Inspectors of industrial concrete floors photograph the surface for cracks, picture by picture, and have to say later where each picture was taken. By hand this is slow and the pictures do not join up. They need a hand-pushed inspection cart that carries their camera over the floor, frames the photographed patch with visible laser lines, and records the distance travelled with every exposure. One person walks behind it, works it from the handle, and lifts it into a van.

It must carry a 36 x 24 mm reflex camera with a 16-35 mm zoom and a 1/4-20 tripod socket (ISO 1222), a 5 inch monitor with the same socket, and the camera's wired release. The camera's height must be adjustable, to trade detail against area. Floors are dusty and sometimes damp, at 5 to 40 °C.

About 30 carts are needed a year. It is a middle-priced professional tool: cost matters, but less than trustworthy records. The maker is a small equipment builder with metalworking, welding, assembly and electronics benches, and the usual outside suppliers of castings, mouldings, prints, cut sheet, springs, boards and coatings.

| Need | Target |
|---|---|
| Width / length | at most 1050 / 1500 mm |
| Height, lowest setting | at most 1000 mm |
| Mass, ready for use | at most 23 kg |
| Clearance above the floor, except wheels | at least 20 mm |
| Camera and lens | up to 2 kg |
| Marked patch, all in the picture | at least 800 across x 400 mm along |
| Camera height range | at least 150 mm |
| Distance steps | 10 mm or finer |
| Load on each grip | 75 N forward, 150 N down |
| Braking, one hand | holds on a 1 in 12 ramp |
| Work per charge | 8 h |
| Lasers | class 2 at most |

# The design

**1. What the loads are**

I take 21.5 kg ready for use, or 211 N. Three cases govern:
- Leaning: 300 N down on both grips, behind the rear wheel.
- A drop off a joint: the whole 211 N on one front wheel.
- Pushing: 150 N against a blocked wheel.

**2. Keep the floor between the wheels empty**

The frame must not cross the patch or its lines. A low chassis could run outside them, but it needs two 1 m rails and a 0.9 m rear beam besides a support for the camera. In 60 x 2 square steel tube (3.6 kg/m) that adds about 10 kg and breaks the mass limit.

I choose one arch along the cart, with legs 1000 apart and its top at 890. A crossbeam carries two fixed wheels in front and a swivel caster stands behind. Three wheels all stay on an uneven floor; with four, a measuring wheel could lift. The price is less sideways stability (section 10).

The arch is S235, 60 square, 2 thick, bent twice at 320 radius. It weighs about 7.4 kg. Aluminium would save almost 5 kg, but the weight resists tipping when someone leans on the handle.

**3. Change the height without looseness**

A fixed arch that is high enough for the top setting would stand at 1100, over the storage limit. So the arch slides on two 54 square posts, 200 mm in steps of 50.

The tubes have 2 mm of play. At full height 122 of post stays inside, and that play would let the arch tilt 0.9 degrees to either side and move the picture by about 8 mm. Two M8 screws a leg therefore pull the walls flat on one another, into flush rivet nuts. At 15 N m each gives about 9 kN (15 / (0.2 x 0.008)), or 1.4 kN of grip at a friction of 0.15.

With the screws out, a sprung index plunger on each leg carries the arch. A dog-point screw in a slot ends the travel.

**4. Measure with wheels that roll freely**

In a quarter turn the outer wheel runs 1.43 m further than the inner one (909 track x π/2). A common axle would make a tyre slip and spoil the record. Each 160 wheel turns on its own fixed axle with two 6001 bearings.

- A 50-pole magnet ring on the hub faces a two-channel Hall sensor: 100 counts in 503 mm, or 5 mm a count.
- The axle is stainless 303, 12 thick. At the bracket it sees 211 N x 37.5 mm / 170 mm³ = 47 MPa.
- The sensor sits in a cup with a foam gasket, a felt wiper and drains.
- Bracket, axle, sensor, brake and wheel form one unit on a plug that slides into the beam, so it is built on the bench and replaced whole.

**5. Brake both wheels alike from one lever**

A brake on the caster would need a cable that follows the swivel. Hub drums would need the space between bracket and wheel that the sensor uses. A smooth shoe pressed on the tread needs neither.

The rocker's pivot lies near the tread's tangent: pressure has an arm of about 38 mm and drag one of 2 to 3, so the shoe cannot draw itself in. A balance bar in the front post shares the pull. Of the lever's 15 mm of wire, 7 go into cable stretch, 2.5 are kept for wear, and 5.5 close the 3 mm gap and press the shoe 1 mm into the tyre. I count on only 60 N on each tyre from a 100 N grip, as the long housings rub.

**6. Draw the rectangle past the lens**

Four line lasers sit in the corners of one box, turned 45 degrees under the arch. They draw 880 x 490 mm. A laser in the box's rear corner aimed at the rear line would strike the lens, so the front corner draws the rear line and the rear corner the front one.

At 24 mm focal length and 645 mm above the floor, the picture is 967 x 645 mm. It reaches 322 behind the lens axis, and the rear line lies at 300.

Each laser hangs on a printed leaf hinge against an M3 screw; a turn tilts it 0.85 degrees. The lines are aimed again after a height change.

**7. Carry the hands**

The stem leaves the rear bend 30 degrees above level.
- Stub, solid steel, welded through both arch walls and 21.1 thick just outside them: 300 N x 228 mm / 922 mm³ = 74 MPa.
- Stem, 25.4 x 2 aluminium, where the stub ends inside it: 300 N x 180 mm / 798 mm³ = 68 MPa.
- Handlebar, 25.4 x 1.4, at the stem clamp: 150 N x 219 mm / 600 mm³ = 55 MPa.

All three are far below yield, which is 225 MPa for S235 this thick and at least 240 for 6061-T6.

**8. Power and leads**

The pack holds 7.4 V x 6 Ah = 44 Wh. At 1.3 W that is 34 h, about four shifts. Camera and monitor use their own batteries.

The wheel leads run inside beam, post and arch, and are coiled in the front bend so that they stretch with the leg. The camera's flash contact tells the controller when to store the count.

**9. Making thirty a year**

- Tubes: sawn or bent, drilled in jigs, welded. Frame steel is powder coated; the rear post, its caster plate and the crossbar with its two legs are stainless 304.
- Brackets, arms, guards, strap, camera plate, crossbar legs: laser cut, then drilled, milled, rolled or bent as needed.
- Axles, hubs, spacers, shoes: turned.
- Wheels, tip rollers, housings, meter, laser box, splitter: nylon powder prints in PA12. The rollers' bores are then drilled out to 8.1, so that they turn freely on their screws. Thirty sets cannot pay for moulds, and printing allows hinges and snap arms.
- Bought: caster, bearings, tyres, magnet rings, plungers, brake lever, stem head, grips, lasers, battery, display, connectors, cables and fasteners.

Assembly:
1. Weld and coat the frame; set the rivet nuts; fit post caps and grommets.
2. Build each wheel unit, plug in its lead, and fix it in the beam with four M5 screws.
3. Lower the arch on the front post, push in the rear leg with its tip rollers, fit stop screws and plungers, and clamp.
4. Fit the empty splitter, wire the balance bar from the front with the brake lever still loose on its cable, and close the lid.
5. Fit stem, handlebar, monitor mount, lever, release, grips, monitor and meter.
6. Fit the laser chassis, controller and cover, then the clamp and camera.
7. Set the brake gaps, aim the lasers, and calibrate the distance.

For service, a wheel unit comes out once its brake wire and four screws are undone, and a loop in its lead lets it be unplugged outside the beam.

**10. Check against the brief**

| Target | Verdict |
|---|---|
| Width, length | met: 930, about 1350 mm with the release and its lead |
| Height, lowest | met: 904 mm, at the clamp bolts |
| Mass | about 21.5 kg estimated; to be weighed |
| Clearance | met: 22 mm at the sensor cups and the tip rollers, 42 under the beam |
| Camera, 2 kg | met for the 5 mm aluminium plate that holds it under the arch: 20 N x 47 mm / 242 mm³ = 4 MPa, against a yield of about 160; the tripod screw's hold is to be tested |
| Marked patch | met: 880 x 490 mm, all in the picture: 300 of 322 mm at the tightest edge, and the zoom goes wider than 24 mm |
| Height range | met: 200 mm |
| Distance steps | met: 5 mm |
| Grip loads | met for the strength of stub, stem and bar; the stem clamp's hold against 30 N m from one grip alone is to be tested; not met for tipping forwards against blocked wheels, see below |
| Ramp | needs 18 N; two shoes at 60 N need a friction of 0.15; to be tested |
| 8 h | met for the cart's own electronics: 34 h; camera and monitor depend on their own batteries, to be tested |
| Lasers | met: class 2 modules |
| Dust, damp, 5 to 40 °C | to be tested |
| Middle price | not costed |
| Sockets, wired release | met: 1/4-20 screw for the camera, 1/4-20 stud for the monitor, cradle on the bar for the release |
| Distance with every exposure | to be tested with camera and controller |
| One person lifts it into a van | to be tried, at about 21.5 kg and 930 mm wide |

Weak spots, of which the tipping forwards leaves a target missed:
- **Tipping.** With the weight taken midway between the legs, which is on the safe side here, leaning on both grips gives 74 N m against 99, and the cart stands. With 150 N on one grip alone and the caster swung forward, it is 47 against 42, and on its three wheels alone the cart would fall over. So a steel crossbar, 20 square and 2 thick, is welded low across the rear post and carries a tip roller at each end, as far out as the grips and 22 mm above the floor. The far front wheel still lifts, by about 65 mm, and misses its count meanwhile, so that stretch must be measured again. Then the roller takes about 95 N, and about the line from it to the near front wheel the grip gives 8 N m against 68: the cart stands. The bar sees 95 N x 263 mm / 725 mm³ = 34 MPa. Forwards it is worse, as the front end is the heavier: with the weight about 40 mm ahead of the middle (211 N x 0.46 m = 97 N m), a push of about 123 N at the lowest setting, or 98 N at the highest, lifts the caster if the front wheels are blocked. While they turn, the full 150 N tips the cart only by its height above the centre of the weight, which I estimate at 0.58 m up at the highest setting: 150 N x 0.41 m = 62 N m against 97, and it stands. To take 150 N against a block it would need 5.2 kg more over the caster, and the mass limit leaves 1.5. This stays open: the buyer must be asked to allow 26.7 kg or a smaller push against a block. The user's manual therefore says that the front is lifted over a step, never pushed against it.
- **Low handle.** It rises with the arch: 788 mm at the lowest setting, 988 at the highest. If trials show that 788 is too low for tall users, the stem must be steeper.
- **Parking on the measuring tyres.** With a plain lever the brake would hold only while it is squeezed, and a cart let go on a ramp would roll away. So the lever has a catch: a pin, pushed in behind the squeezed blade, holds it at 25 degrees, or 12.5 mm of wire, which are the 7 and the 5.5 of section 5. The catch can't use the 2.5 kept for wear, so wear must be taken up at the adjusters. Whether the shoes dent the tyres of a parked cart is to be tested.
- **Open laser windows.** They face down, almost 780 mm above the floor, but are not sealed. Should dust or damp get in during the tests, they need clear panes.
- **Aiming reserve.** Full height leaves about 1.6 mm of screw travel for scatter in the parts, which has still to be worked out from the tolerances of prints and lasers.

design.py (build123d, millimetres) builds the pieces and their assembly, and ends with product, the parts list, where each made piece names the folder of its shop programs. Its other words: bodies: what moves as one, the first standing still; joins: how the copies of a body hold; joints: a tree, each at 0 in the pose drawn; stops: copies that meet at the end of a range; couples: gears, screws, belts and cables; followers: pushed along until they touch; rolls: how it runs on the floor; springs: their two ends; cables: drawn only; order: each copy with the way it comes from, and how far; show: about six seconds of the product at work; along: threaded on before the wire is fixed; limbs: a latch, tab or flap that bends as part of its piece; carries: the load of its use; yearly: how many are made in a year; spec: the ratings, loads, sizes and flows of such a product; drives: what moves each axis; tools: tool points with their payload. Part 1 of 4:

FILE: design.py
"""Hand-pushed floor inspection cart with laser line marking. x is to the operator's right, y forward, z up."""
import functools
import math

from build123d import *


# ---- Frame
TUBE, TUBE_R = 60, 3
WALL = 2  # of all square tubes
LEG_Y = 500
ARCH_TOP, ARCH_FOOT, BEND_R = 890, 205, 320
ARCH_MID, ARCH_UNDER = ARCH_TOP - TUBE / 2, ARCH_TOP - TUBE
BEND_Y, BEND_Z = LEG_Y - BEND_R, ARCH_MID - BEND_R
LEG_HOLE_D, LEG_PITCH, LEG_TRAVEL = 9, 50, 200
ARCH_HOLES = [ARCH_FOOT + LEG_PITCH * k for k in range(1, 7)]  # behind each the post has a rivet nut
POST_HOLE_Z = ARCH_FOOT - LEG_PITCH
LEG_SCREWS, LEG_SCREW_L = (ARCH_HOLES[0], ARCH_HOLES[-1]), 20  # at 15 N m they clamp the post's right face flat on the arch's wall
POST = 54
POST_X = (TUBE - POST) / 2 - WALL  # so that the arch stands central; the tubes' seams lie on the left, in the gap
POST_TOP = 527
STOP_Z, STOP_SLOT, STOP_L = 230, 4.5, 12  # the point of an M6 screw in the arch's left wall runs in a slot of the post, too narrow for a finger, and ends the travel both ways
STOP_BACK, LEG_OVERRUN = 0.5, 1  # that screw goes in until its shoulder meets the post, and half a turn back; the leg runs on past its top catch
PLUNGER_X, PLUNGER_SUNK = -15, 0.5  # on the front of each leg an index plunger carries the arch (70 N of its rated 250) while the screws are out
PLUNGER_D, PLUNGER_THREAD, PLUNGER_PIN, PLUNGER_TRAVEL, PLUNGER_HEX, PLUNGER_KNOB = 10, 17, 5, 5, (13, 6), (21, 20)  # M10 x 1
CATCH_W, CATCH_L = 5.5, 12  # the pin rests on a catch's lower end; the catch is long, so that the pin also finds it as the arch falls
POST_CAP, POST_CAP_T, POST_CAP_PLUG, POST_CAP_WINDOW = 52.4, 3, (48.6, 6), 40  # leads the post in, and keeps the cables off its edge
BARB_DROP, BARB_HOLE, BARB_H = 25, 8, 0.9
WHEEL_LEAD_D, CAP_TIE_X, CAP_TIE_POST = 3.5, -10, (7, 2.5, 6)  # both wheel leads are tied to the front cap
BEAM_END, BEAM_Z = 405, 75
BEAM_TOP = BEAM_Z + TUBE / 2
BEAM_SCREW_Z = 15
BEAM_SCREW_Y = 10  # two more from below
BEAM_GROMMET_X = 300
BEAM_WINDOW = 24  # behind the oblong cover: a finger guides the cables through it
POST_WINDOW, BEAM_DRAIN, SENSOR_LEAD_Y = 46, 6, 17  # under the front post: the cables' way through the upper wall, and a drain in the lower
GROMMET_HOLE, GROMMET_D, GROMMET_T, GROMMET_LIP = 25, 36, 2.5, 27
HANDLE_GROMMET_ANGLE = 40
CHARGE_GROMMET_ANGLE, CAMERA_GROMMET_Y = 4, -15  # on the left face

# ---- Caster
CASTER_D, CASTER_W, CASTER_TOP, CASTER_TRAIL, CASTER_HEAD, CASTER_TURN = 100, 32, 122, 30, 48, 45  # so high that the cart stands level
CASTER_PLATE_T = 12  # welded under the post and dressed flush
REAR_POST_FOOT = CASTER_TOP + CASTER_PLATE_T

# ---- Tip rollers: they catch the cart when someone leans on one grip
TIP_BAR, TIP_BAR_END, TIP_BAR_Z = 20, 272, 150  # welded across the rear post's front, above the caster's swing and a hand's room under the arch's foot
TIP_LEG_T, TIP_LEG_END, TIP_LEG_TOP = 8, 9, 13.5  # thickness, and the radii at the roller and at the bar
TIP_ROLLER_D, TIP_ROLLER_W, TIP_ROLLER_GAP, TIP_SHOULDER = 40, 19.5, 22, 20  # ISO 7379
TIP_ROLLER_Z = TIP_ROLLER_GAP + TIP_ROLLER_D / 2

# ---- Front wheels: x from the middle of the cart; y and z from the axle
HALF_WIDTH, WHEEL_R, TYRE_W, RIM_R = 465, 80, 21, 75
TYRE_BORE = 147  # as sold; it is stretched 2 per cent over the rim, and bonded all round
WHEEL_X, WHEEL_WEB, CAP_R, CAP_T = 443, 4, 47, 2
WHEEL_TURN, NECK_TURN = {1: 100, -1: 170}, {1: 315, -1: 225}
BRACKET_T = 12
BRACKET_X, BRACKET_OUT = BEAM_END + BRACKET_T / 2, BEAM_END + BRACKET_T
BRACKET_TOP, BRACKET_LUG, BRACKET_STEP = 104, 94, 36
PLUG, PLUG_L, PLUG_R, PLUG_TAP = 54.8, 24, 3, 10  # under the smallest bore of stock tube
PLUG_SHIFT = (TUBE - PLUG) / 2 - WALL  # its screws seat it on the rear and the lower wall
SEAM_RELIEF = (8, 1.2)  # radius, depth: the beam's seam lies at the front
PLUG_DROP, BEAM_SCREW_X = BEAM_Z - WHEEL_R, BEAM_END - PLUG_L / 2
PLUG_SCREWS = [(-17, PLUG_DROP), (17, PLUG_DROP)]
LEAD_HOLE_D, LEAD_HOLE_R = 12, 24
SOCKET_THREAD, SOCKET_PITCH, SOCKET_TAIL, SOCKET_FACE, LEAD_PLUG_REACH, LEAD_PLUG_L = 10, 0.75, 12, 3, 6.5, 43  # M8 connector of IEC 61076-2-104
AXLE_D, AXLE_COLLAR, AXLE_THREAD, AXLE_STUB, AXLE_WASHER_T = 12, 16, 8, 14, 3
AXLE_SPIGOT_D, AXLE_SEAT_D, AXLE_RELIEF, AXLE_FLATS = 11.98, 11.99, (6.2, 2.5), 14
BEARING_D, BEARING_W, SPACER_L, SPACER_D, SPACER_BORE = 28, 8, 10, 16, 12.2  # bearing 6001-2RS
HUB_X, HUB_D, HUB_BORE, HUB_FLOAT = 423, 36, 24, 0.2
HUB_SEAT = BEARING_D - 0.02  # N7 for the outer rings; shoulders and the axle nut locate them
HUB_L = 2 * BEARING_W + SPACER_L
HUB_SCREW_R, HUB_SCREW_ANGLES, HUB_FLANGE_T = 22.5, (60, 180, 300), 4
MAGNET_D, MAGNET_BORE, MAGNET_T = 66, 54, 3
MAGNET_X, MAGNET_PILOT = WHEEL_X - HUB_FLANGE_T - MAGNET_T, MAGNET_BORE - 0.1
HOUSING_R, HOUSING_H, HOUSING_FLOOR, NECK_R, NECK_W = 48, 21, 2.5, 70, 30
HOUSING_SCREW_R, LID_T, LID_SCREW_R, LID_SCREW_ANGLES = 30, 1.5, 43, (60, 180, 300)
GASKET_T, GASKET_SQUEEZE, GASKET_BORE, LID_PAD_D = 1.5, 0.5, 72, 4.6  # closed-cell foam under the lid, which seats on three pads
FELT_D, FELT_BORE, FELT_T = 78, 64.6, 2  # a felt ring on the lid wipes the hub's flange, and shuts the magnet in
DRAIN_D, DRAIN_Z = 4, 6  # at the two lowest points of the cup
BOARD_T = 1.6
HALL_BOARD, HALL_BOARD_R, HALL_BOARD_Z = (40, 24), 44, 15.2
HALL_SCREWS, HALL_PLUG_X, BOARD_CORNER = [(-4, -8.5), (-4, 8.5)], 11, 2
GUARD_T, GUARD_FLAT, GUARD_NOTCH, GUARD_SCREW_Y = 2, 20, 418, 12
GUARD_REAR, GUARD_FRONT = (80, 45, 16), (70, 45, 6)  # radius, angle, straight end
GUARD_REAR_CORNER, GUARD_FRONT_CORNER = 14, 5
GUARD_HOLE_D, GUARD_HOLE = 4, (32, 15)  # in from the outer edge, ahead of the axle

# ---- Brakes
WIRE_PULL, WIRE_D, SHEATH_D = 15, 1.5, 5  # stock bicycle wires with one nipple, die-drawn, in PTFE-lined housing
WIRE_GIVE, WIRE_RESERVE = 7, 2.5  # of the lever's pull: what 3 m of wire and housing take up under a firm grip, and what is left for wear
BRAKE_STROKE = WIRE_PULL - WIRE_GIVE - WIRE_RESERVE  # closes the shoe's gap of 3, and presses it 1 into the tyre
PIVOT = (13, 85)  # near the tread's tangent at the shoe: the drag has an arm of 3 and the pressure one of 38, so the shoe can't draw itself in
ARM_T, ARM_W, BUSH_D, BUSH_FLANGE = 10, 16, 10, 1  # the arm is faced to its thickness, within 0.05
PIVOT_SHOULDER, ARM_WASHER_T = 12, 0.5  # ISO 7379; flange, arm and washer leave 0.5 of end play, and 0.35 at the least
ARM_X = BRACKET_OUT + BUSH_FLANGE
SHOE_ARM, SHOE_ANGLE, SHOE_D = 39, -17, 12
SHOE_L = HALF_WIDTH - ARM_X - ARM_T
WIRE_ARM, WIRE_ANGLE = 56, 207
HEEL_ARM, HEEL_ANGLE, REST_ARM = 26, 233, 23  # the spring holds the arm's heel on a screw in the bracket
ADJUSTER_Y, ADJUSTER_H = -38, 15
PINCH_HOLE, PINCH_FLOOR, PINCH_PLAIN, PINCH_L = 2, 0.7, 1.2, 12  # the screw hole's flat floor lies beyond the wire's middle, and its thread ends before it
SWIVEL_D, SWIVEL_PIN, SWIVEL_L, SWIVEL_GROOVE = 10, 5.95, 15, (5, 10.4, 0.75)  # groove for DIN 6799 5
SWIVEL_END, SHOE_TAP = ARM_T + 3, 14
SEAT, SEAT_R, SEAT_TOP, SEAT_DROP, SEAT_POCKET = 14, 1.5, 7, 8, (10.5, 3)
SPRING_D, SPRING_WIRE, SPRING_FREE, SPRING_COILS = 10, 0.9, 46, 10
SPLITTER_Z, SPLITTER_W, SPLITTER_H, SPLITTER_R, SPLITTER_PLAY = 154, 40.4, 61.4, 3.2, 0.3  # a tray in a window of the front post's front wall, cabled where it sits
SPLITTER_FLANGE, SPLITTER_SCREW_Z, SPLITTER_WALL, CHEEK_T = (50, 88, 3), 38, 2, 3  # the flange is bevelled, so that it is no ledge under the arch's foot
BRIDGE_T = 13  # the lower bridge stops the wheels' housings and the upper the main one, in seats that open to the front
SPLITTER_LID_SCREW_X, SPLITTER_LID_GRIP, SPLITTER_LID_CHEEK = 6, 10, 5  # the lid shuts the seats, and guides the balance bar
BALANCE, BALANCE_Z, BALANCE_ARM, BALANCE_SLOT, BALANCE_PLAY = (34, 16, 10), -7, 12, (20, 4.6), 0.4
NIPPLE_NECK = 3.5  # the wheel wires' pear nipples sit on the balance bar; the main wire's sits in the lever
FERRULE_D, FERRULE_L, FERRULE_SEAT, WIRE_HOLE = 5.2, 8, 6, 2.5
OBLONG, OBLONG_SCREW_X, OBLONG_EAR, OBLONG_BUMP = (68, 28, 9), 40, 2.5, (18, 6)
OBLONG_HOOK, OBLONG_HOOK_W = 3, 8

# ---- Camera
CLAMP_Y, CLAMP_X, STRAP_T, STRAP_W = -77, 39, 4, 20
SLEEVE_D, SLEEVE_BORE, SLEEVE_L = 17, 9, 59.2  # under the tube's size, so that the clamp grips
CAMERA_Y, CAMERA_BACK, CAMERA_BASE, TRIPOD_Z, LENS_MOUNT, LENS_FRONT = -55, 804, 43, 784, 742, 645
CAMERA_LEFT, CAMERA_RIGHT = -54, 84
CAMERA_DOORS = [(Plane.XZ.offset(CAMERA_BASE), (54, -26), (36, 34)), (Plane.YZ.offset(CAMERA_RIGHT), (-8, -26), (46, 34))]  # battery and card: face, middle, size
BAYONET = [(25, 0), (25, 3), (27, 3), (27, 5), (0, 5)]  # 54 lens mount
ANGLE_T, ANGLE_R, ANGLE_W, ANGLE_FOOT, ANGLE_EAR, ANGLE_CORNER = 5, 7.5, 58, 750, 12, 10
CAMERA_PAD, CAMERA_PAD_T = (54, 44), 1.5
ANGLE_Y = CAMERA_Y - CAMERA_BASE - CAMERA_PAD_T
TRIPOD_D, TRIPOD_CORE, UNC_PITCH = 6.35, 5.1, 1.27  # 1/4-20 UNC socket of ISO 1222
TRIPOD_L, TRIPOD_THREAD, TRIPOD_WAIST = 11.1, 4.6, 4.6  # 7/16 inch; its thread enters the camera, and its waist is captive in the tapped plate
CAMERA_PIN_DROP, CAMERA_PIN_OUT = 14, 4  # the dog point of an M6 screw; it is screwed back for a camera without the hole

# ---- Laser box
BOX_Y, BOX_SIDE, BOX_H, BOX_R, BOX_WALL, CHASSIS_T = 122, 140, 50, 4, 2, 3
BOX_PAD, BOX_LEAD_BORE = (54, 60, 3), 16  # clears the start of the bend
BOX_LEAD_D, BOX_SCREWS = 20, [(x, y) for x in (-18, 18) for y in (-22, 22)]
TIE_POST, BUNDLE, TIE_Z = (6, 2.5, 6), 12, -5.5  # the five leads are tied to a post under their hole
COVER_SCREW_X, COVER_POST_Z = 61, -12
RIM_T, RIM_H, COVER_KEY = 2, 3, 8  # a rib in the cover enters a gap in the rim, so that it goes on one way only
LASER_R, LASER_Z, LASER_D, LASER_NOSE, LASER_TAIL = 68, -26, 12, 17, 15
LINE_SIDE, LINE_FRONT, LINE_REAR = 440, 135, -355
LEAF, LEAF_R, HANGER_T = (8, 14, 1), 54.5, 2.5  # each laser's rocker hangs on a leaf hinge (long, wide, thick), which is strained 1 per cent at the most
RING_D, RING_H, RING_SLIT, RING_EARS, RING_SCREW_Y = 17, 10, 1.5, (6, 3), 11  # the slit ring that grips it, with a tapped and a plain ear
AIM_R, AIM_PITCH, AIM_SCREW_L = 88, 0.5, 25  # a turn of the M3 screw tilts it 0.85 degrees: 12 to 17 on the floor
AIM_DOWN, AIM_UP, AIM_RANGE = 4.5, 4.8, [-7.5, 9]  # screw travel and rocker swing; full height takes 2.9 down at the sides and 3.1 up at the rear, and 1.6 is left for scatter
TAIL_Z, TAIL_T, TAIL_W, TAIL_SLOT = -31, 2.5, 8, (5.6, 3.6)
AIM_BOSS_D, AIM_BOSS_Z, AIM_NUT_Z = 10, -16, -14.5  # a lock nut lies in a slot of the boss, and keeps the setting
AIM_SPRING_D, AIM_SPRING_WIRE, AIM_SPRING_FREE, AIM_SPRING_COILS = 5.5, 0.5, 20.5, 9
AIM_SPRING_FITTED = AIM_BOSS_Z - TAIL_Z - TAIL_T
KEY_WAY, BEAM_SLOT = (3.5, 6.5), (22, 11)  # a tube in the cover's floor leads the key to each aiming screw, and stops its head
BATTERY = (92, 60, 19)
CONTROLLER, CONTROLLER_Z, CONTROLLER_SCREWS = (88, 56), -16, [(x, y) for x in (-40, 40) for y in (-24, 24)]
# The controller's parts face down, and its sockets open outward: the direction of the edge, and the place along it
PLUGS = {"battery": (270, -10), "main switch": (90, 13), "charger": (180, -8), "laser switch": (90, -13),
         "right wheel": (0, -7), "left wheel": (0, 7), "meter": (180, 8), "camera": (270, 8),
         "laser 1": (270, -25), "laser 2": (90, -25), "laser 3": (90, 25), "laser 4": (270, 25)}
SWITCH_X, SWITCH_Z, SWITCH_CUT = 14, -25, (13.7, 8.5)

# ---- Handlebar
STEM_ANGLE, STEM_D, STEM_WALL, STEM_START, STEM_END = 30, 25.4, 2, 5, 217  # 25.4 bicycle stem clamp
STUB_D, STUB_L, STEM_BOLTS, STEM_HOLE = 21.1, 60, (18, 44), 6.5
STUB_ROOT_D, STUB_ROOT, STUB_HOLE = 22, TUBE - 0.5, 22.25  # through the arch and welded to both its walls
STUB_STEP = STEM_START - 1
HEAD_H, HEAD_D, HEAD_W, HEAD_SCREWS = 20, 32, 34, [(x, y) for x in (-9, 9) for y in (-17.5, 17.5)]
BAR_Y, BAR_Z, BAR_D, BAR_WALL, BAR_END = -697, 788, 25.4, 1.4, 113
BAR_SWEEP, BAR_KNEE, BAR_BEND_R = 5, 27, 100
GRIP_TUBE_D, GRIP_TUBE_WALL, GRIP_TUBE_START, GRIP_TUBE_END = 22.2, 2, 73, 294  # 22.2 grip and lever seat
COLLAR_D, COLLAR_L, COLLAR_LUG, COLLAR_LUG_T, COLLAR_SLIT, COLLAR_TILT = 38, 30, 34, 16, 1.5, 30
COLLAR_BOLT_Y, COLLAR_BOLT_Z, COLLAR_FILLET = 26, 7.5, 7.5
GRIP_START, GRIP_L, GRIP_BORE, GRIP_TILT, GRIP_RINGS = 168, 130, 21.6, 15, (1, 124)
GRIP_ROWS = [(0, 30, 30, 0), (28, 32, 31, -1), (58, 38, 31, -3), (90, 46, 30, -7), (112, 39, 30, -4), (130, 26, 26, 0)]  # along, wide, thick, off centre
GRIP_PAD, GRIP_PAD_SUNK = [(20, 20), (38, -3), (44, -3), (70, 20)], 0.7  # the finger pad wraps round the front, and ends in a V above and below
LEVER_AT, LEVER_TILT, LEVER_SWING = 140, -98, 30
LEVER_PIVOT, LEVER_RIVET, LEVER_WIRE, LEVER_NOSE, LEVER_T = (-6, 29), (1.5, 17), 58, -46, 16
LEVER_STUDS = [(-3, 60), (-20, 52)]  # small rivet heads on the wire's housing
LEVER_CATCH, LEVER_CATCH_D, LEVER_CATCH_TRAVEL = (-8, 51), 4, 10  # a pin pushed in behind the squeezed blade, which then rests on it at 25 degrees
MONITOR_AT, MONITOR_TILT, MONITOR_REACH = 84, 27, 68
MONITOR, SCREEN, SCREEN_X, MONITOR_X = (126, 82, 18), (106, 68), 6, 2
HDMI = (4.5, 13.9, 8)  # tongue of an HDMI type A plug
REMOTE_AT, REMOTE_TILT, REMOTE_X, REMOTE_BACK, REMOTE_T, REMOTE_W = 137, 65, -7, 25, 18, 28
CRADLE_W, TIE_Y, TIE_W = 12, -14, 2.5
REMOTE_SEAM, SEAM = 12, (0.8, 0.5)  # seams are so wide and deep
MOUNT_Z, MOUNT_L, MOUNT_W, MOUNT_SCREW_X, TONGUE_T = 174, 22, 39, 16, 10

# ---- Meter: y and z from the middle of the handlebar
METER_ROWS = [(-42, 10, 52, 48, 24, 4), (-23, 33, 45, 42, 25, 4), (6, 55, 33, 40, 26, 4), (34, 69, 25, 41, 28, 4),
              (65, 79, 10, 47, 29, 4), (97, 80, -6, 48, 29, 4), (122, 74, -18, 38, 31, 3), (151, 63, -22, 32, 32, 2.2)]  # y, z, slope, wide, high, fullness
METER_WALL, METER_LEAD_D = 2.5, 4
METER_SCREWS, TONGUE_SCREWS = [(-28, 27), (127, 65)], [(58, 71), (84, 74)]
KEYS = Location((0, 36, 86), (23, 0, 0))
STRIP, KEY_D, KEY_PITCH, KEY_TRAVEL = (58, 17), 6, 10, 0.25
KEY_FOOT = 4.4  # above the board: a key's rim stays clear of its switch's case until the longest click is through
KEY_H, ZERO_KEY_H, ZERO_DISH = 5.7, 4.3, 9  # the zero key lies under the strip's face, in a dish, so that a brush can't work it
KEY_COLLAR = (8, 1.2)  # each key lies on its switch's button, shut in under the strip
KEY_BOARD, KEY_BOARD_CORNER, KEY_BOARD_Z, KEY_SCREWS = (20, 62), 5, -9, [(0, -27.5), (0, 27.5)]
KEY_PLUGS = {"controller": (-3, 6), "display": (4.5, 16)}  # under the board
POD, POD_SIZE, POD_WINDOW = Location((0, 85, 102), (72, 0, 0)), (54, 28, 24), (36, 15)
POD_BEZEL, POD_SEAM, NOSE_SEAM = (44, 21, 0.6), 6, 10
DISPLAY = (44, 20, 5)

# ---- Standard parts
CAP_HEAD = {3: (5.5, 2.5), 4: (7, 3), 5: (8.5, 4), 6: (10, 5), 8: (13, 6)}  # ISO 4762: head, key
BUTTON_HEAD = {4: (7.6, 2.2, 2.5), 5: (9.5, 2.75, 3), 6: (10.5, 3.3, 4)}  # ISO 7380: head, height, key
LOCK_NUT = {3: (5.5, 2.4, 4), 4: (7, 3.2, 5), 5: (8, 4.7, 6.2), 6: (10, 5.2, 7), 8: (13, 6.8, 9.2)}
WASHER = {4: (4.3, 9, 0.8), 8: (8.4, 16, 1.6)}  # ISO 7089
WELD_NUT = {6: (11, 5, 8, 0.75), 10: (17, 8, 12.5, 1.15)}  # DIN 929: flats, height, hole, pilot
THIN_NUT = (16, 5)  # ISO 4035 M10 x 1: flats, height
DOG_POINT = {4: (2.5, 2), 6: (4, 3)}  # ISO 4028: across, long
RIVET_NUT = {4: (6, 7, 0.5, 4.7, 9.2, 4.5), 8: (11, 12, 0.6, 9, 13.5, 8)}  # reduced head: hole, head, its thickness, neck, length as set, thread
PAN_HEAD = {2.2: (4.2, 1.8), 2.9: (5.5, 2.4)}
CORE = {4: 3.3, 5: 4.2, 6: 5, 12: 10.2}  # tap drills
PILOT = {2.2: 1.7, 2.9: 2.3}  # for thread-forming screws in PA12
WASHER_T = WASHER[8][2]

UP, DOWN = (Align.CENTER, Align.CENTER, Align.MIN), (Align.CENTER, Align.CENTER, Align.MAX)
FORWARD = (Align.CENTER, Align.MIN, Align.CENTER)
X, Y, Z = Vector(1, 0, 0), Vector(0, 1, 0), Vector(0, 0, 1)
SIDES, LEGS = (1, -1), (LEG_Y, -LEG_Y)  # right, left; front, rear
KEY_PLACES = [KEY_PITCH * k for k in range(-2, 3)]


def polar(r, angle):
    return r * math.cos(math.radians(angle)), r * math.sin(math.radians(angle))


def facing(at, axis):
    """A place whose z points along axis."""
    return Plane(origin=at, z_dir=axis).location


def on_bend(angle, x=0, out=0, end=-1):
    """A point of the rear (or front) bend, angle degrees above its foot and out beyond the centre line."""
    y, z = polar(BEND_R + out, angle)
    return Vector(x, end * (BEND_Y + y), BEND_Z + z)


def outward(side, x, y=0, z=0, turn=0):
    """A place at a front wheel, with z pointing outward along the axle."""
    return Plane(origin=(side * x, LEG_Y + y, WHEEL_R + z), x_dir=(0, *polar(1, turn)), z_dir=(side, 0, 0)).location


def upright(side, x, y=0, z=0):
    """A place for a flat piece that lies the same way round at both wheels."""
    return Plane(origin=(side * x, LEG_Y + y, WHEEL_R + z), x_dir=(0, 1, 0), z_dir=(1, 0, 0)).location


def at_wheel(side, y, z):
    """A place in the middle plane of a wheel bracket."""
    return Pos(side * BRACKET_X, LEG_Y + y, WHEEL_R + z)


def on_bar(side, along, tilt=0):
    """A place on the swept part of the handlebar: x runs outward, y forward and tilt degrees up."""
    return Pos(side * BAR_KNEE, BAR_Y, BAR_Z) * Rot(0, 0, -side * BAR_SWEEP) * Rot(tilt, 0, 0) * Rot(0, 90 - side * 90, 0) * Pos(along - BAR_KNEE, 0, 0)


def tapped(thread, depth):
    """A blind tapped hole at the builder's locations, drilled 3 deeper than its thread."""
    Hole(thread / 2, depth)
    Hole(CORE[thread] / 2, depth + 3)


def rivet_nut_seat(thread):
    """A rivet nut's hole at the builder's locations, spot-faced so that its head lies flush."""
    hole, head, sunk = RIVET_NUT[thread][:3]
    Hole(hole / 2, 2 * WALL)
    Hole(head / 2, sunk)


def pinch_seat(wire):
    """A tapped hole at the builder's locations, on whose solid floor a dog-point screw squeezes the wire that crosses at that depth."""
    Hole(4 / 2, wire - PINCH_PLAIN)
    Hole(CORE[4] / 2, wire + PINCH_FLOOR)


def socket_at(name):
    """The mouth of a socket on the controller, with x pointing out of it."""
    edge, along = PLUGS[name]
    return Rot(0, 0, edge) * Pos(CONTROLLER[edge % 180 // 90] / 2, along, BOARD_T + 2.5)


def laser_aim(line, lift=0):
    """A laser's tilt toward its own corner, for a line so far from the box's middle."""
    return math.degrees(math.atan2(line - LASER_R, lift + ARCH_UNDER - BOX_PAD[2] + LASER_Z))


def turned(outline):
    """The half section (radius, z) of a round piece."""
    with BuildSketch(Plane.XZ) as section:
        Polygon(*outline, align=None)
    return section.sketch


def square_tube(size, plane=Plane.XY):
    with BuildSketch(plane) as section:
        RectangleRounded(size, size, TUBE_R)
        RectangleRounded(size - 2 * WALL, size - 2 * WALL, TUBE_R - WALL, mode=Mode.SUBTRACT)
    return section.sketch


SHOE, SWIVEL, HEEL = polar(SHOE_ARM, SHOE_ANGLE), polar(WIRE_ARM, WIRE_ANGLE), polar(HEEL_ARM, HEEL_ANGLE)
REST = tuple(Vector(REST_ARM, (ARM_W + 6) / 2).rotate(Axis.Z, HEEL_ANGLE))[:2]
SHOE_AT, SWIVEL_AT, REST_AT = [(PIVOT[0] + y, PIVOT[1] + z) for y, z in (SHOE, SWIVEL, REST)]
ARM_SWING = math.degrees(BRAKE_STROKE / -SWIVEL[0])
PINCH_TIP = WIRE_D - PINCH_HOLE / 2
SPRING_FITTED = SHOE_AT[1] - SEAT_DROP - BRACKET_STEP
HOUSING_SCREWS = {side: [polar(HOUSING_SCREW_R, NECK_TURN[side] + turn) for turn in (-90, 90)] for side in SIDES}
ARCH_GROMMETS = [(on_bend(HANDLE_GROMMET_ANGLE, TUBE / 2), 1), (Vector(-TUBE / 2, CAMERA_GROMMET_Y, ARCH_MID), -1), (on_bend(CHARGE_GROMMET_ANGLE, -TUBE / 2), -1)]
PLUG_MIDDLE = (-PLUG_SHIFT, PLUG_DROP - PLUG_SHIFT)
# On the beam's rear and lower face: the place across the beam, and the way out.
BEAM_SCREWS = [*[((-TUBE / 2, z), -Y) for z in (-BEAM_SCREW_Z, BEAM_SCREW_Z)], *[((y, -TUBE / 2), -Z) for y in (-BEAM_SCREW_Y, BEAM_SCREW_Y)]]
PLUG_TAPS = [(Vector(y, PLUG_DROP + z) - out * WALL, out) for (y, z), way in BEAM_SCREWS for out in [Vector(way.Y, way.Z)]]
OBLONG_NUT = facing((OBLONG_SCREW_X, -TUBE / 2, 0), -Y)
SPLITTER_NUTS = [facing((0, POST / 2, side * SPLITTER_SCREW_Z), Y) for side in SIDES]
SPLITTER_INSIDE, SPLITTER_ROOM, SPLITTER_CHEEK = SPLITTER_W - 2 * SPLITTER_WALL, SPLITTER_H - 2 * BRIDGE_T, BALANCE[1] / 2 + BALANCE_PLAY
SPLITTER_LID_SCREWS = [facing((side * SPLITTER_LID_SCREW_X, FERRULE_SEAT / 2 + SPLITTER_LID_GRIP, side * (SPLITTER_H - BRIDGE_T) / 2), Y) for side in SIDES]
# The corner of the box that each laser sits in, and how far from the box's middle its line falls on that side.
LASER_LINES = [(0, LINE_SIDE), (180, LINE_SIDE), (90, LINE_REAR - BOX_Y), (270, BOX_Y - LINE_FRONT)]
LASER_AIMS = [(corner, laser_aim(line)) for corner, line in LASER_LINES]

BEAM = Pos(0, LEG_Y, BEAM_Z)
SPLIT = Pos(POST_X, LEG_Y, SPLITTER_Z)
BALANCE_AT = SPLIT * Pos(0, 0, BALANCE_Z)
CASTER = Pos(POST_X, -LEG_Y, CASTER_TOP) * Rot(0, 0, CASTER_TURN - 90)
CASTER_AXLE = CASTER * Pos(CASTER_TRAIL, 0, CASTER_D / 2 - CASTER_TOP) * Rot(90, 0, 0)
TIP_AXIS = (-2 * LEG_Y, TIP_ROLLER_Z - WHEEL_R)  # from a front wheel's axle
TIP_ROLLERS = [outward(side, TIP_BAR_END + TIP_LEG_T, *TIP_AXIS) for side in SIDES]
CHASSIS, BOX_TURN = Pos(0, BOX_Y, ARCH_UNDER - BOX_PAD[2]), Rot(0, 0, 45)
BOX = CHASSIS * BOX_TURN
CORNERS = [CHASSIS * Rot(0, 0, corner) for corner, _ in LASER_AIMS]
LASERS = [place * Pos(LASER_R, 0, LASER_Z) * Rot(0, -aim, 0) for place, (_, aim) in zip(CORNERS, LASER_AIMS)]
RING_SCREW = facing((RING_SLIT / 2 + RING_EARS[1], RING_SCREW_Y, 0), X)
STEM = Pos(on_bend(STEM_ANGLE, out=TUBE / 2)) * Rot(90 - STEM_ANGLE, 0, 0)
BAR = Pos(0, BAR_Y, BAR_Z)
HEAD = STEM * Pos(0, 0, STEM_END - HEAD_H / 2)
COLLARS = [on_bar(side, BAR_END, COLLAR_TILT) * Rot(0, 90, 0) for side in SIDES]
LEVER = on_bar(-1, LEVER_AT, LEVER_TILT)
BALL_MOUNT = on_bar(1, MONITOR_AT, MONITOR_TILT)
SCREEN_AT = BALL_MOUNT * Pos(SCREEN_X, MONITOR_REACH + MONITOR[1] / 2, MONITOR[2] / 2)
REMOTE = on_bar(1, REMOTE_AT, REMOTE_TILT)
TRIPOD = Pos(0, ANGLE_Y, TRIPOD_Z) * Rot(90, 0, 0)
LEG_CLAMPS = [(y, z) for y in LEGS for z in LEG_SCREWS]
PLUNGER_SEATS = [facing((PLUNGER_X, y + TUBE / 2, STOP_Z), Y) for y in LEGS]
PLUNGERS = [place * Pos(0, 0, PLUNGER_THREAD + PLUNGER_SUNK - WALL) for place in PLUNGER_SEATS]
POST_CAPS = [Pos(POST_X, y, POST_TOP) for y in LEGS]
CAP_TIE = POST_CAPS[0] * Pos(CAP_TIE_X, (POST_CAP_WINDOW - WHEEL_LEAD_D) / 2, -POST_CAP_PLUG[1] - TIE_W / 2 - 0.2)
LEAD_SOCKETS = [outward(side, BEAM_END - PLUG_L, 0, -LEAD_HOLE_R) * Rot(180, 0, 0) for side in SIDES]
LEAD_PLUGS = [place * Pos(0, 0, SOCKET_FACE - LEAD_PLUG_REACH) for place in LEAD_SOCKETS]
WHEELS = [outward(side, WHEEL_X, turn=WHEEL_TURN[side]) for side in SIDES]
HOUSINGS = [outward(side, BRACKET_OUT, turn=NECK_TURN[side]) for side in SIDES]
HALLS = [place * Pos(HALL_BOARD_R, 0, HALL_BOARD_Z) for place in HOUSINGS]
BEARINGS = [outward(side, x) for side in SIDES for x in (HUB_X, HUB_X + HUB_L - BEARING_W)]
SWIVELS = [outward(side, ARM_X - 0.2, *SWIVEL_AT, turn=90) for side in SIDES]
BEAM_GROMMETS = [BEAM * facing((side * BEAM_GROMMET_X, -TUBE / 2, 0), -Y) for side in SIDES]
OBLONG_AT = BEAM * Pos(0, -TUBE / 2, 0) * Rot(90, 0, 0)
SWITCHES = [BOX * Pos(side * SWITCH_X, BOX_SIDE / 2, SWITCH_Z) * Rot(-90, 0, 0) for side in SIDES]
GRIPS = [on_bar(side, GRIP_START, GRIP_TILT) for side in SIDES]
CLAMP_TOP, TIE_REACH = ARCH_TOP + STRAP_T, BOX_LEAD_BORE / 2 + TIE_POST[1]
NOSE = BAR * facing((0, *METER_ROWS[-1][:2]), (0, *polar(1, METER_ROWS[-1][2])))
LOOP_TIE = Plane(origin=(80, -656, 665), x_dir=(0, 2, 3), z_dir=(1.3, 3, -2)).location  # ties the remote's lead to the brake cable
CHARGE_PLUG = Pos(-26, -LEG_Y - 65, 124)
VIDEO_PLUG = SCREEN_AT * Pos(MONITOR_X - MONITOR[0] / 2, 0, -MONITOR[2] / 2) * Rot(0, -90, 0)
KEY_SWITCHES = [BAR * KEYS * Pos(0, y, KEY_BOARD_Z) for y in KEY_PLACES]
CONTROLLER_AT, KEY_BOARD_AT = BOX * Pos(0, 0, CONTROLLER_Z) * Rot(0, 180, 0), BAR * KEYS * Pos(0, 0, KEY_BOARD_Z - BOARD_T)


# ======== Frame
def make_arch():
    with BuildPart() as arch:
        with BuildLine(Plane.YZ) as path:
            FilletPolyline((-LEG_Y, ARCH_FOOT), (-LEG_Y, ARCH_MID), (LEG_Y, ARCH_MID), (LEG_Y, ARCH_FOOT), radius=BEND_R)
        sweep(square_tube(TUBE, Plane(origin=(0, -LEG_Y, ARCH_FOOT))), path.line)
        with Locations(*[facing((TUBE / 2, y, z), X) for y in LEGS for z in ARCH_HOLES]):
            Hole(LEG_HOLE_D / 2, 2 * WALL)
        with Locations(*[facing((-TUBE / 2, y, STOP_Z), -X) for y in LEGS]):
            Hole(WELD_NUT[6][2] / 2, 2 * WALL)
        with Locations(*PLUNGER_SEATS):
            Hole(WELD_NUT[PLUNGER_D][2] / 2, 2 * WALL)
        with Locations(*[facing(at, (way, 0, 0)) for at, way in ARCH_GROMMETS]):
            Hole(GROMMET_HOLE / 2, 2 * WALL)
        with Locations((0, BOX_Y, ARCH_UNDER)):
            Hole(BOX_LEAD_D / 2, 2 * WALL)
            with Locations(*BOX_SCREWS):
                rivet_nut_seat(4)
        with Locations(STEM):
            Hole(STUB_HOLE / 2, TUBE + WALL)
    return arch.part


def make_crossbeam():
    with BuildPart() as beam:
        extrude(square_tube(TUBE, Plane.YZ), BEAM_END, both=True)
        with Locations(*[facing((side * BEAM_SCREW_X, *at), way) for side in SIDES for at, way in BEAM_SCREWS]):
            Hole(5.5 / 2, 2 * WALL)
        rear = Plane.XZ.offset(TUBE / 2)
        with BuildSketch(rear):
            Circle(BEAM_WINDOW / 2)
            with GridLocations(2 * BEAM_GROMMET_X, 0, 2, 1):
                Circle(GROMMET_HOLE / 2)
        extrude(amount=-2 * WALL, mode=Mode.SUBTRACT)
        for d, way in ((POST_WINDOW, Z), (BEAM_DRAIN, -Z)):
            with Locations(facing(way * TUBE / 2, way)):
                Hole(d / 2, 2 * WALL)
        with Locations(OBLONG_NUT):
            rivet_nut_seat(4)
    return beam.part


def stop_slot():
    """Its ends meet the stop screw's point at the lowest setting, and just past the highest."""
    with BuildSketch() as slot:
        SlotOverall(LEG_TRAVEL + LEG_OVERRUN + DOG_POINT[6][0], STOP_SLOT)
    return slot.sketch


def catches():
    with BuildSketch() as slots:
        with Locations(*[(lift + (CATCH_L - CATCH_W) / 2, PLUNGER_X - POST_X) for lift in range(0, LEG_TRAVEL + 1, LEG_PITCH)]):
            SlotOverall(CATCH_L, CATCH_W)
    return slots.sketch


def splitter_window():
    with BuildSketch() as window:
        with Locations((SPLITTER_Z - STOP_Z, 0)):
            RectangleRounded(SPLITTER_H + 2 * SPLITTER_PLAY, SPLITTER_W + 2 * SPLITTER_PLAY, SPLITTER_R + SPLITTER_PLAY)
    return window.sketch


STOP_SLOT_AT = Plane(origin=(-POST / 2, 0, STOP_Z + (LEG_TRAVEL + LEG_OVERRUN) / 2), x_dir=Z, z_dir=-X)
POST_FRONT = Plane(origin=(0, POST / 2, STOP_Z), x_dir=Z, z_dir=Y)


def post(foot):
    with BuildPart() as tube:
        extrude(square_tube(POST, Plane.XY.offset(foot)), POST_TOP - foot)
        with Locations(facing((POST / 2, 0, POST_HOLE_Z), X)):
            Hole(LEG_HOLE_D / 2, 2 * WALL)
        with Locations(*[facing((POST / 2, 0, z), X) for z in ARCH_HOLES]):
            rivet_nut_seat(8)
        with Locations(facing((0, 0, POST_TOP - BARB_DROP), Y)):
            Hole(BARB_HOLE / 2, POST)
        extrude(STOP_SLOT_AT * stop_slot(), -2 * WALL, mode=Mode.SUBTRACT)
        extrude(POST_FRONT * catches(), -2 * WALL, mode=Mode.SUBTRACT)
    return tube.part


def make_front_post():
    with BuildPart() as tube:
        add(post(BEAM_TOP))
        extrude(POST_FRONT * splitter_window(), -2 * WALL, mode=Mode.SUBTRACT)
        with Locations(*[Pos(0, 0, SPLITTER_Z) * place for place in SPLITTER_NUTS]):
            rivet_nut_seat(4)
    return tube.part


def make_rear_post():
    return post(REAR_POST_FOOT)


def make_post_cap():
    (plug, deep), arm, barb = POST_CAP_PLUG, POST / 2 - WALL - 0.1, BARB_HOLE / 2 - 0.3
    with BuildPart() as cap:
        with BuildSketch():
            RectangleRounded(POST_CAP, POST_CAP, TUBE_R)
        extrude(amount=POST_CAP_T)
        chamfer(cap.edges().group_by(Axis.Z)[-1], 1.5)
        with BuildSketch():
            RectangleRounded(plug, plug, 2)
        extrude(amount=-deep)
        chamfer(cap.edges().group_by(Axis.Z)[0], 0.6)
        with BuildSketch():
            RectangleRounded(POST_CAP_WINDOW, POST_CAP_WINDOW, 6)
        extrude(amount=deep, both=True, mode=Mode.SUBTRACT)
        fillet(cap.faces().sort_by(Axis.Z)[-1].inner_wires()[0].edges(), 2.5)
        with BuildSketch(Plane.YZ):  # snap arms
            Polygon((arm, 0), (arm - 2.6, 0), (arm - 1.6, -BARB_DROP - barb), (arm, -BARB_DROP - barb), align=None)
            mirror(about=Plane.YZ)
        extrude(amount=BARB_HOLE / 2, both=True)
        with Locations(*[facing((0, side * arm, -BARB_DROP), side * Y) for side in SIDES]):
            Cylinder(barb, BARB_H, align=UP)
        with BuildSketch(Plane.YZ):  # their lead-in
            Polygon((arm + BARB_H, 1 - BARB_DROP), (arm - 0.8, -BARB_DROP - barb), (arm + BARB_H, -BARB_DROP - barb), align=None)
            mirror(about=Plane.YZ)
        extrude(amount=BARB_HOLE, both=True, mode=Mode.SUBTRACT)
        with Locations((CAP_TIE_X, (POST_CAP_WINDOW + CAP_TIE_POST[1]) / 2, -deep)):
            Box(*CAP_TIE_POST, align=DOWN)
    return cap.part


def make_caster_plate():
    with BuildPart() as plate:
        with BuildSketch():
            RectangleRounded(POST, POST, TUBE_R)
        extrude(amount=CASTER_PLATE_T)
        Hole(12 / 2)
    return plate.part


def make_caster_head():
    with BuildPart() as head:
        Cylinder(CASTER_HEAD / 2, 8, align=DOWN)
        fillet(head.edges().filter_by(GeomType.CIRCLE), 3)
        Cylinder(6, 17, align=DOWN)
        with Locations((0, 0, -17)):
            Cylinder(9, 2, align=DOWN)  # riveted end of the king pin
        Cylinder(12 / 2, 25, align=UP)
        chamfer(head.edges().sort_by(Axis.Z)[-1], 1)
    return head.part


def make_caster_fork():
    axle, inside = (CASTER_TRAIL, CASTER_D / 2 - CASTER_TOP), CASTER_W / 2 + 2
    with BuildPart() as fork:
        with Locations((0, 0, -8.1)):
            Cylinder(CASTER_HEAD / 2 + 1, 8.8, align=DOWN)
        fillet(fork.edges().sort_by(Axis.Z)[-1], 3.5)
        with Locations((0, 0, -14.5)):  # the bead of the lower ball race
            Torus(CASTER_HEAD / 2 + 0.5, 2)
        with BuildSketch(Plane.XZ.offset(inside), Plane.XZ.offset(-inside - 2.5)):
            with Locations((0, -15.5)):
                Rectangle(27, 2)
            with Locations(axle, (17, -32)):
                Circle(11)
            make_hull()
        extrude(amount=2.5)
        with BuildSketch(Plane.XZ.offset(inside + 2.5), Plane.XZ.offset(-inside - 7.5)):
            with Locations(axle):
                RegularPolygon(7.5, 6)
        extrude(amount=5)
        with BuildSketch(Plane.XZ):
            with Locations(axle):
                Circle(4)
        extrude(amount=inside, both=True)
        Hole(6.05, 18)
    return fork.part


def make_caster_wheel():
    half, rim = CASTER_W / 2, CASTER_D / 2 - 8
    with BuildPart() as wheel:
        revolve(turned([(4.05, 0), (rim, 0), (rim, half), (rim - 3, half), (rim - 6, half - 4), (11, half - 4), (9, half + 1.8), (4.05, half + 1.8)]))
        mirror(about=Plane.XY)
    return wheel.part


def make_caster_tread():
    with BuildPart() as tread:
        Cylinder(CASTER_D / 2, CASTER_W)
        fillet(tread.edges().filter_by(GeomType.CIRCLE), 6)
        Hole(CASTER_D / 2 - 8)
    return tread.part


def make_tip_bar():
    with BuildPart() as bar:
        extrude(square_tube(TIP_BAR, Plane.YZ), TIP_BAR_END, both=True)
    return bar.part


def make_tip_leg():
    """The origin lies on its roller's axis."""
    with BuildPart() as leg:
        with BuildSketch():
            Circle(TIP_LEG_END)
            with Locations(((POST + TIP_BAR) / 2, TIP_BAR_Z - TIP_ROLLER_Z)):
                Circle(TIP_LEG_TOP)
            make_hull()
        extrude(amount=TIP_LEG_T / 2, both=True)
        Hole(6 / 2)
    return leg.part


def make_tip_roller():
    with BuildPart() as roller:
        Cylinder(TIP_ROLLER_D / 2, TIP_ROLLER_W, align=UP)
        chamfer(roller.edges().filter_by(GeomType.CIRCLE), 1)
        Hole(8.1 / 2)
    return roller.part


def make_grommet(bore):
    flange, neck, lip = GROMMET_D / 2, GROMMET_HOLE / 2, GROMMET_LIP / 2
    with BuildPart() as grommet:
        revolve(turned([(0, 0), (flange, 0), (flange, GROMMET_T), (0, GROMMET_T)]))
        fillet(grommet.edges().filter_by(GeomType.CIRCLE).sort_by(Axis.Z)[-1], 2)
        revolve(turned([(0, 0), (neck, 0), (neck, -WALL), (lip, -WALL), (neck - 1, -WALL - GROMMET_T), (0, -WALL - GROMMET_T)]))
        Hole(bore / 2)
        with Locations((0, 0, GROMMET_T - 1.5)):
            Cylinder(19 / 2, 10, align=DOWN, mode=Mode.SUBTRACT)
    return grommet.part


# ======== Front wheels
def plug_outline():
    with BuildSketch() as outline:
        with Locations(PLUG_MIDDLE):
            RectangleRounded(PLUG, PLUG, PLUG_R)
            with Locations((PLUG / 2 + SEAM_RELIEF[0] - SEAM_RELIEF[1], 0)):
                Circle(SEAM_RELIEF[0], mode=Mode.SUBTRACT)
    return outline.sketch


def make_beam_plug():
    with BuildPart() as plug:
        extrude(plug_outline(), PLUG_L / 2, both=True)
        chamfer(plug.edges().group_by(Axis.Z)[0] + plug.edges().group_by(Axis.Z)[-1], 0.5)
        Hole(AXLE_D / 2)
        with Locations(*PLUG_SCREWS):
            Hole(5.5 / 2)
        with Locations((0, -LEAD_HOLE_R)):
            Hole(SOCKET_THREAD / 2)
        with Locations(*[facing(at, out) for at, out in PLUG_TAPS]):
            tapped(5, PLUG_TAP)
    return plug.part


def bracket_outline():
    half, foot = TUBE / 2, PLUG_DROP - TUBE / 2
    with BuildSketch() as outline:
        Polygon((-half, foot), (half, foot), (half, 14), (58, 24), (58, BRACKET_STEP), (22, BRACKET_STEP), (22, BRACKET_TOP), (-22, BRACKET_TOP),
                (-half, BRACKET_LUG), (-46, BRACKET_LUG), (-46, BRACKET_LUG - 12), (-half, BRACKET_LUG - 12), align=None)
        fillet(outline.vertices(), 3)
    return outline.sketch


def make_wheel_bracket():
    with BuildPart() as bracket:
        extrude(bracket_outline(), BRACKET_T / 2, both=True)
        for d, places in ((AXLE_D, [(0, 0)]), (LEAD_HOLE_D, [(0, -LEAD_HOLE_R)]), (5, PLUG_SCREWS), (4, HOUSING_SCREWS[1] + HOUSING_SCREWS[-1]), (6, [PIVOT, REST_AT])):
            with Locations(*places):
                Hole(d / 2)
        with Locations(*[facing((y, z, 0), (0, 1, 0)) for y, z in ((-GUARD_SCREW_Y, BRACKET_TOP), (GUARD_SCREW_Y, BRACKET_TOP), (SHOE_AT[0], BRACKET_STEP))]):
            tapped(4, 8)
        with Locations(facing((ADJUSTER_Y, BRACKET_LUG, 0), (0, 1, 0))):
            Hole(6 / 2, 13)
    return bracket.part


def axle_end(collar_face, d, length, way):
    """Half section from the collar to the tip of one threaded stub."""
    r, m, end, root, relief = d / 2, AXLE_THREAD / 2, length + AXLE_STUB, AXLE_RELIEF[0] / 2, AXLE_RELIEF[1]
    steps = [(AXLE_COLLAR / 2, 0), (r, 0), (r, length - 0.5), (r - 0.5, length), (root, length), (root, length + relief), (m, length + relief), (m, end - 1), (m - 1, end), (0, end)]
    return [(radius, collar_face + way * z) for radius, z in steps]


AXLE_INNER, AXLE_OUTER, AXLE_SHOULDER = BRACKET_T + PLUG_L - 0.5, HUB_L - 0.5, HUB_X - BRACKET_OUT


def make_axle():
    with BuildPart() as axle:
        revolve(turned(axle_end(0, AXLE_SPIGOT_D, AXLE_INNER, -1)[::-1] + axle_end(AXLE_SHOULDER, AXLE_SEAT_D, AXLE_OUTER, 1)))
        with GridLocations(AXLE_FLATS + AXLE_COLLAR, 0, 2, 1):  # a spanner holds it against the lock nut
            Box(AXLE_COLLAR, AXLE_COLLAR, AXLE_SHOULDER, align=UP, mode=Mode.SUBTRACT)
    return axle.part


def make_bearing_spacer():
    with BuildPart() as spacer:
        Cylinder(SPACER_D / 2, SPACER_L, align=UP)
        chamfer(spacer.edges().filter_by(GeomType.CIRCLE), 0.3)
        Hole(SPACER_BORE / 2)
    return spacer.part


def make_hub():
    seat, bore, barrel, flange, pilot = HUB_SEAT / 2, HUB_BORE / 2, HUB_D / 2, MAGNET_D / 2, MAGNET_PILOT / 2
    magnet, face, far = MAGNET_X - HUB_X, WHEEL_X - HUB_X, HUB_L - BEARING_W - HUB_FLOAT
    with BuildPart() as hub:
        revolve(turned([(seat + 0.5, 0), (barrel - 0.5, 0), (barrel, 0.5), (barrel, magnet), (pilot - 0.5, magnet), (pilot, magnet + 0.5), (pilot, magnet + MAGNET_T),
                        (flange, magnet + MAGNET_T), (flange, face), (barrel, face), (barrel, HUB_L - 0.5), (barrel - 0.5, HUB_L), (seat + 0.5, HUB_L), (seat, HUB_L - 0.5),
                        (seat, far), (bore, far), (bore, BEARING_W), (seat, BEARING_W), (seat, 0.5)]))
        with Locations(*[polar(HUB_SCREW_R, angle) for angle in HUB_SCREW_ANGLES]):
            Hole(4 / 2)
    return hub.part


def make_wheel():
    top, cup = HALF_WIDTH - WHEEL_X, CAP_R - 2
    with BuildPart() as wheel:
        revolve(turned([(HUB_D / 2 + 0.15, 0), (50, 0), (52, 1), (RIM_R, 1), (RIM_R, 8), (RIM_R - 1, 8), (RIM_R - 1, 15), (RIM_R, 15), (RIM_R, top), (RIM_R - 3, top),
                        (RIM_R - 7, top - 4), (CAP_R + 6, top - 4), (CAP_R + 2, top), (CAP_R + 0.25, top), (CAP_R + 0.25, top - CAP_T), (cup, top - CAP_T),
                        (cup, 12), (cup + 1, 12), (cup + 1, 8), (cup, 8), (cup, WHEEL_WEB), (HUB_D / 2 + 0.15, WHEEL_WEB)]))
        with BuildSketch():  # three windows between broad spokes
            with PolarLocations(0, 3):
                SlotArc(Edge.make_circle(61, start_angle=-32, end_angle=32), 18)
        extrude(amount=top, mode=Mode.SUBTRACT)
        with PolarLocations(61, 3, 60):  # the spokes are hollow from behind
            Cylinder(7, 14, align=UP, mode=Mode.SUBTRACT)
        with Locations(*[polar(HUB_SCREW_R, angle) for angle in HUB_SCREW_ANGLES]):
            Hole(4.5 / 2)
    return wheel.part


def make_wheel_cap():
    arm = CAP_R - 2.25
    with BuildPart() as cap:
        Cylinder(CAP_R, CAP_T, align=UP)
        chamfer(cap.edges().sort_by(Axis.Z)[-1], 0.6)
        with Locations((-CAP_R, 0, 0)):  # for a screwdriver's blade
            Box(7, 5, CAP_T, align=UP, mode=Mode.SUBTRACT)
        for turn in (0, 120, 240):  # snap arms, ramped both ways
            barb = turned([(arm - 1.3, 0), (arm - 1.3, -11.5), (arm - 0.3, -11.5), (arm + 0.85, -9.2), (arm + 0.85, -8.7), (arm, -7.85), (arm, 0)])
            revolve(barb.rotate(Axis.Z, turn), revolution_arc=14)
    return cap.part


def make_tyre():
    """The tread as fitted, the bore as sold."""
    bore = TYRE_BORE / 2
    with BuildPart() as tyre:
        Cylinder(WHEEL_R, TYRE_W, align=UP)
        fillet(tyre.edges().filter_by(GeomType.CIRCLE), 3)
        Hole(bore)
        revolve(turned([(bore - 1, 7), (bore + 1, 7), (bore + 1, 14), (bore - 1, 14)]))
    return tyre.part


def housing_outline(inset=0):
    with BuildSketch() as outline:
        Circle(HOUSING_R - inset)
        Rectangle(NECK_R - inset, NECK_W - 2 * inset, align=(Align.MIN, Align.CENTER))
        fillet(outline.vertices().filter_by(lambda v: v.X > 0 and abs(v.Y) > 1), 6 - inset)
    return outline.sketch

def make_sensor_housing():
    """At either wheel, down lies 45 degrees from the neck toward -y."""
    posts, lid_screws, rim = [(HALL_BOARD_R + x, y) for x, y in HALL_SCREWS], [polar(LID_SCREW_R, a) for a in LID_SCREW_ANGLES], HOUSING_H - GASKET_T + GASKET_SQUEEZE
    down = Vector(polar(1, -45))
    with BuildPart() as housing:
        extrude(housing_outline(), rim)
        fillet(housing.edges().group_by(Axis.Z)[0], 3)
        extrude(Pos(0, 0, HOUSING_FLOOR) * housing_outline(2), HOUSING_H, mode=Mode.SUBTRACT)
        with Locations(*[(x, y, rim) for x, y in lid_screws]):
            Cylinder(7 / 2, rim - 2, align=DOWN)
        for places, d, top in ((posts, 5.5, HALL_BOARD_Z), (lid_screws, LID_PAD_D, HOUSING_H)):
            with Locations(*[(x, y, top) for x, y in places]):
                Cylinder(d / 2, top - 2, align=DOWN)
                Hole(PILOT[2.2] / 2, 7)
        for d, places in ((AXLE_COLLAR + 0.4, [(0, 0)]), (4.5, [(0, y) for y in (-HOUSING_SCREW_R, HOUSING_SCREW_R)]), (LEAD_HOLE_D, [down * LEAD_HOLE_R])):
            with Locations(*places):
                Hole(d / 2)
        with Locations(*[facing(at + DRAIN_Z * Z, down) for at in (down * (HOUSING_R - 3), Vector(NECK_R - 4, 4 - NECK_W / 2))]):
            Cylinder(DRAIN_D / 2, 6, align=UP, mode=Mode.SUBTRACT)
    return housing.part


def housing_cover(thick, bore, screw_hole):
    with BuildPart() as cover:
        extrude(housing_outline(), thick)
        Hole(bore / 2)
        with Locations(*[polar(LID_SCREW_R, a) for a in LID_SCREW_ANGLES]):
            Hole(screw_hole / 2)
    return cover.part


def make_housing_lid():
    return housing_cover(LID_T, MAGNET_D + 2, 2.5)


def make_lid_gasket():
    return housing_cover(GASKET_T, GASKET_BORE, LID_PAD_D + 0.8)


def make_felt_seal():
    return make_ring(FELT_D, FELT_BORE, FELT_T)


def bare_board(size, screws, hole, corner=BOARD_CORNER):
    with BuildPart() as board:
        with BuildSketch():
            RectangleRounded(*size, corner)
            with Locations(*screws):
                Circle(hole / 2, mode=Mode.SUBTRACT)
        extrude(amount=BOARD_T)
    return board.part


def make_hall_board():
    return bare_board(HALL_BOARD, HALL_SCREWS, 2.2)


def guard_end(way, radius, angle, straight, width, corner):
    """The rolled front (way 1) or rear of a guard, from the flat top to its rounded tip; the outer edge lies at x = 0."""
    centre = Pos(0, way * GUARD_FLAT, -radius)
    with BuildPart() as end:
        with BuildSketch(Plane.XZ.offset(-way * GUARD_FLAT)):
            Rectangle(width, GUARD_T, align=(Align.MAX, Align.MIN))
        revolve(axis=Axis(centre.position, (-way, 0, 0)), revolution_arc=angle)
        with BuildSketch(Plane(centre * Rot(-way * angle, 0, 0) * Pos(-width / 2, way * straight / 2, radius))) as tip:
            Rectangle(width, straight)
            fillet(tip.vertices().filter_by(lambda v: v.Y * way > 0), corner)
        extrude(amount=GUARD_T)
    return end.part


def make_right_guard():
    width = HALF_WIDTH - BEAM_END
    with BuildPart() as guard:
        Box(width, 2 * GUARD_FLAT, GUARD_T, align=(Align.MAX, Align.CENTER, Align.MIN))
        add(guard_end(1, *GUARD_FRONT, width, GUARD_FRONT_CORNER))
        add(guard_end(-1, *GUARD_REAR, HALF_WIDTH - GUARD_NOTCH, GUARD_REAR_CORNER))
        with Locations(*[(BRACKET_X - HALF_WIDTH, y) for y in (-GUARD_SCREW_Y, GUARD_SCREW_Y)]):
            Hole(4.5 / 2, 3)
        with Locations((-GUARD_HOLE[0], GUARD_HOLE[1])):
            Hole(GUARD_HOLE_D / 2, 3)
    return guard.part


def make_left_guard():
    with BuildPart() as guard:
        add(make_right_guard())
        mirror(about=Plane.YZ, mode=Mode.REPLACE)
    return guard.part


# ======== Brakes
def arm_outline():
    with BuildSketch() as outline:
        Polygon((0, 0), SWIVEL, HEEL, align=None)
        offset(amount=ARM_W / 2)
        SlotCenterPoint((SHOE[0] / 2, SHOE[1] / 2), SHOE, ARM_W)
        fillet(outline.vertices().sort_by_distance((0, -ARM_W, 0))[0], 6)
    return outline.sketch


def make_brake_arm():
    with BuildPart() as arm:
        extrude(arm_outline(), ARM_T / 2, both=True)
        for d, place in ((BUSH_D, (0, 0)), (6.6, SHOE), (6, SWIVEL)):
            with Locations(place):
                Hole(d / 2)
    return arm.part


def make_brake_shoe():
    with BuildPart() as shoe:
        Cylinder(SHOE_D / 2, SHOE_L, align=UP)
        chamfer(shoe.edges().filter_by(GeomType.CIRCLE), 0.5)
        tapped(6, SHOE_TAP)
    return shoe.part


SWIVEL_WIRE = BRACKET_X - ARM_X + 0.2


def make_wire_swivel():
    head, pin, (groove, at, wide), end = SWIVEL_D / 2, SWIVEL_PIN / 2, SWIVEL_GROOVE, SWIVEL_END
    with BuildPart() as swivel:
        revolve(turned([(0, -SWIVEL_L), (head - 0.5, -SWIVEL_L), (head, 0.5 - SWIVEL_L), (head, 0), (pin, 0), (pin, at), (groove / 2, at), (groove / 2, at + wide),
                        (pin, at + wide), (pin, end - 0.5), (pin - 0.5, end), (0, end)]))
        with Locations((0, 0, -SWIVEL_L)):
            pinch_seat(SWIVEL_L + SWIVEL_WIRE)
        with Locations(facing((0, 0, SWIVEL_WIRE), (1, 0, 0))):
            Hole(PINCH_HOLE / 2)
    return swivel.part


def make_spring_seat():
    foot = -SEAT_DROP - SEAT_POCKET[1]
    with BuildPart() as seat:
        with Locations((0, 0, foot)):
            Box(SEAT, SEAT, SEAT_TOP - foot, align=UP)
            Hole(SEAT_POCKET[0] / 2, SEAT_POCKET[1])
        fillet(seat.edges().filter_by(Axis.Z).filter_by(lambda e: e.length > SEAT), SEAT_R)
        with Locations(facing((0, 0, 0), (1, 0, 0))):
            Hole(6.6 / 2)
    return seat.part


def make_return_spring():
    return make_ring(SPRING_D, SPRING_D - 2 * SPRING_WIRE, SPRING_FITTED)


def open_slots(places, width, z):
    """Round-ended slots from the wires' plane to the bridges' front."""
    with BuildSketch(Plane.XY.offset(z)) as slots:
        with Locations(*[(x, FERRULE_SEAT / 2) for x in places]):
            SlotCenterToCenter(FERRULE_SEAT, width, rotation=90)
    return slots.sketch
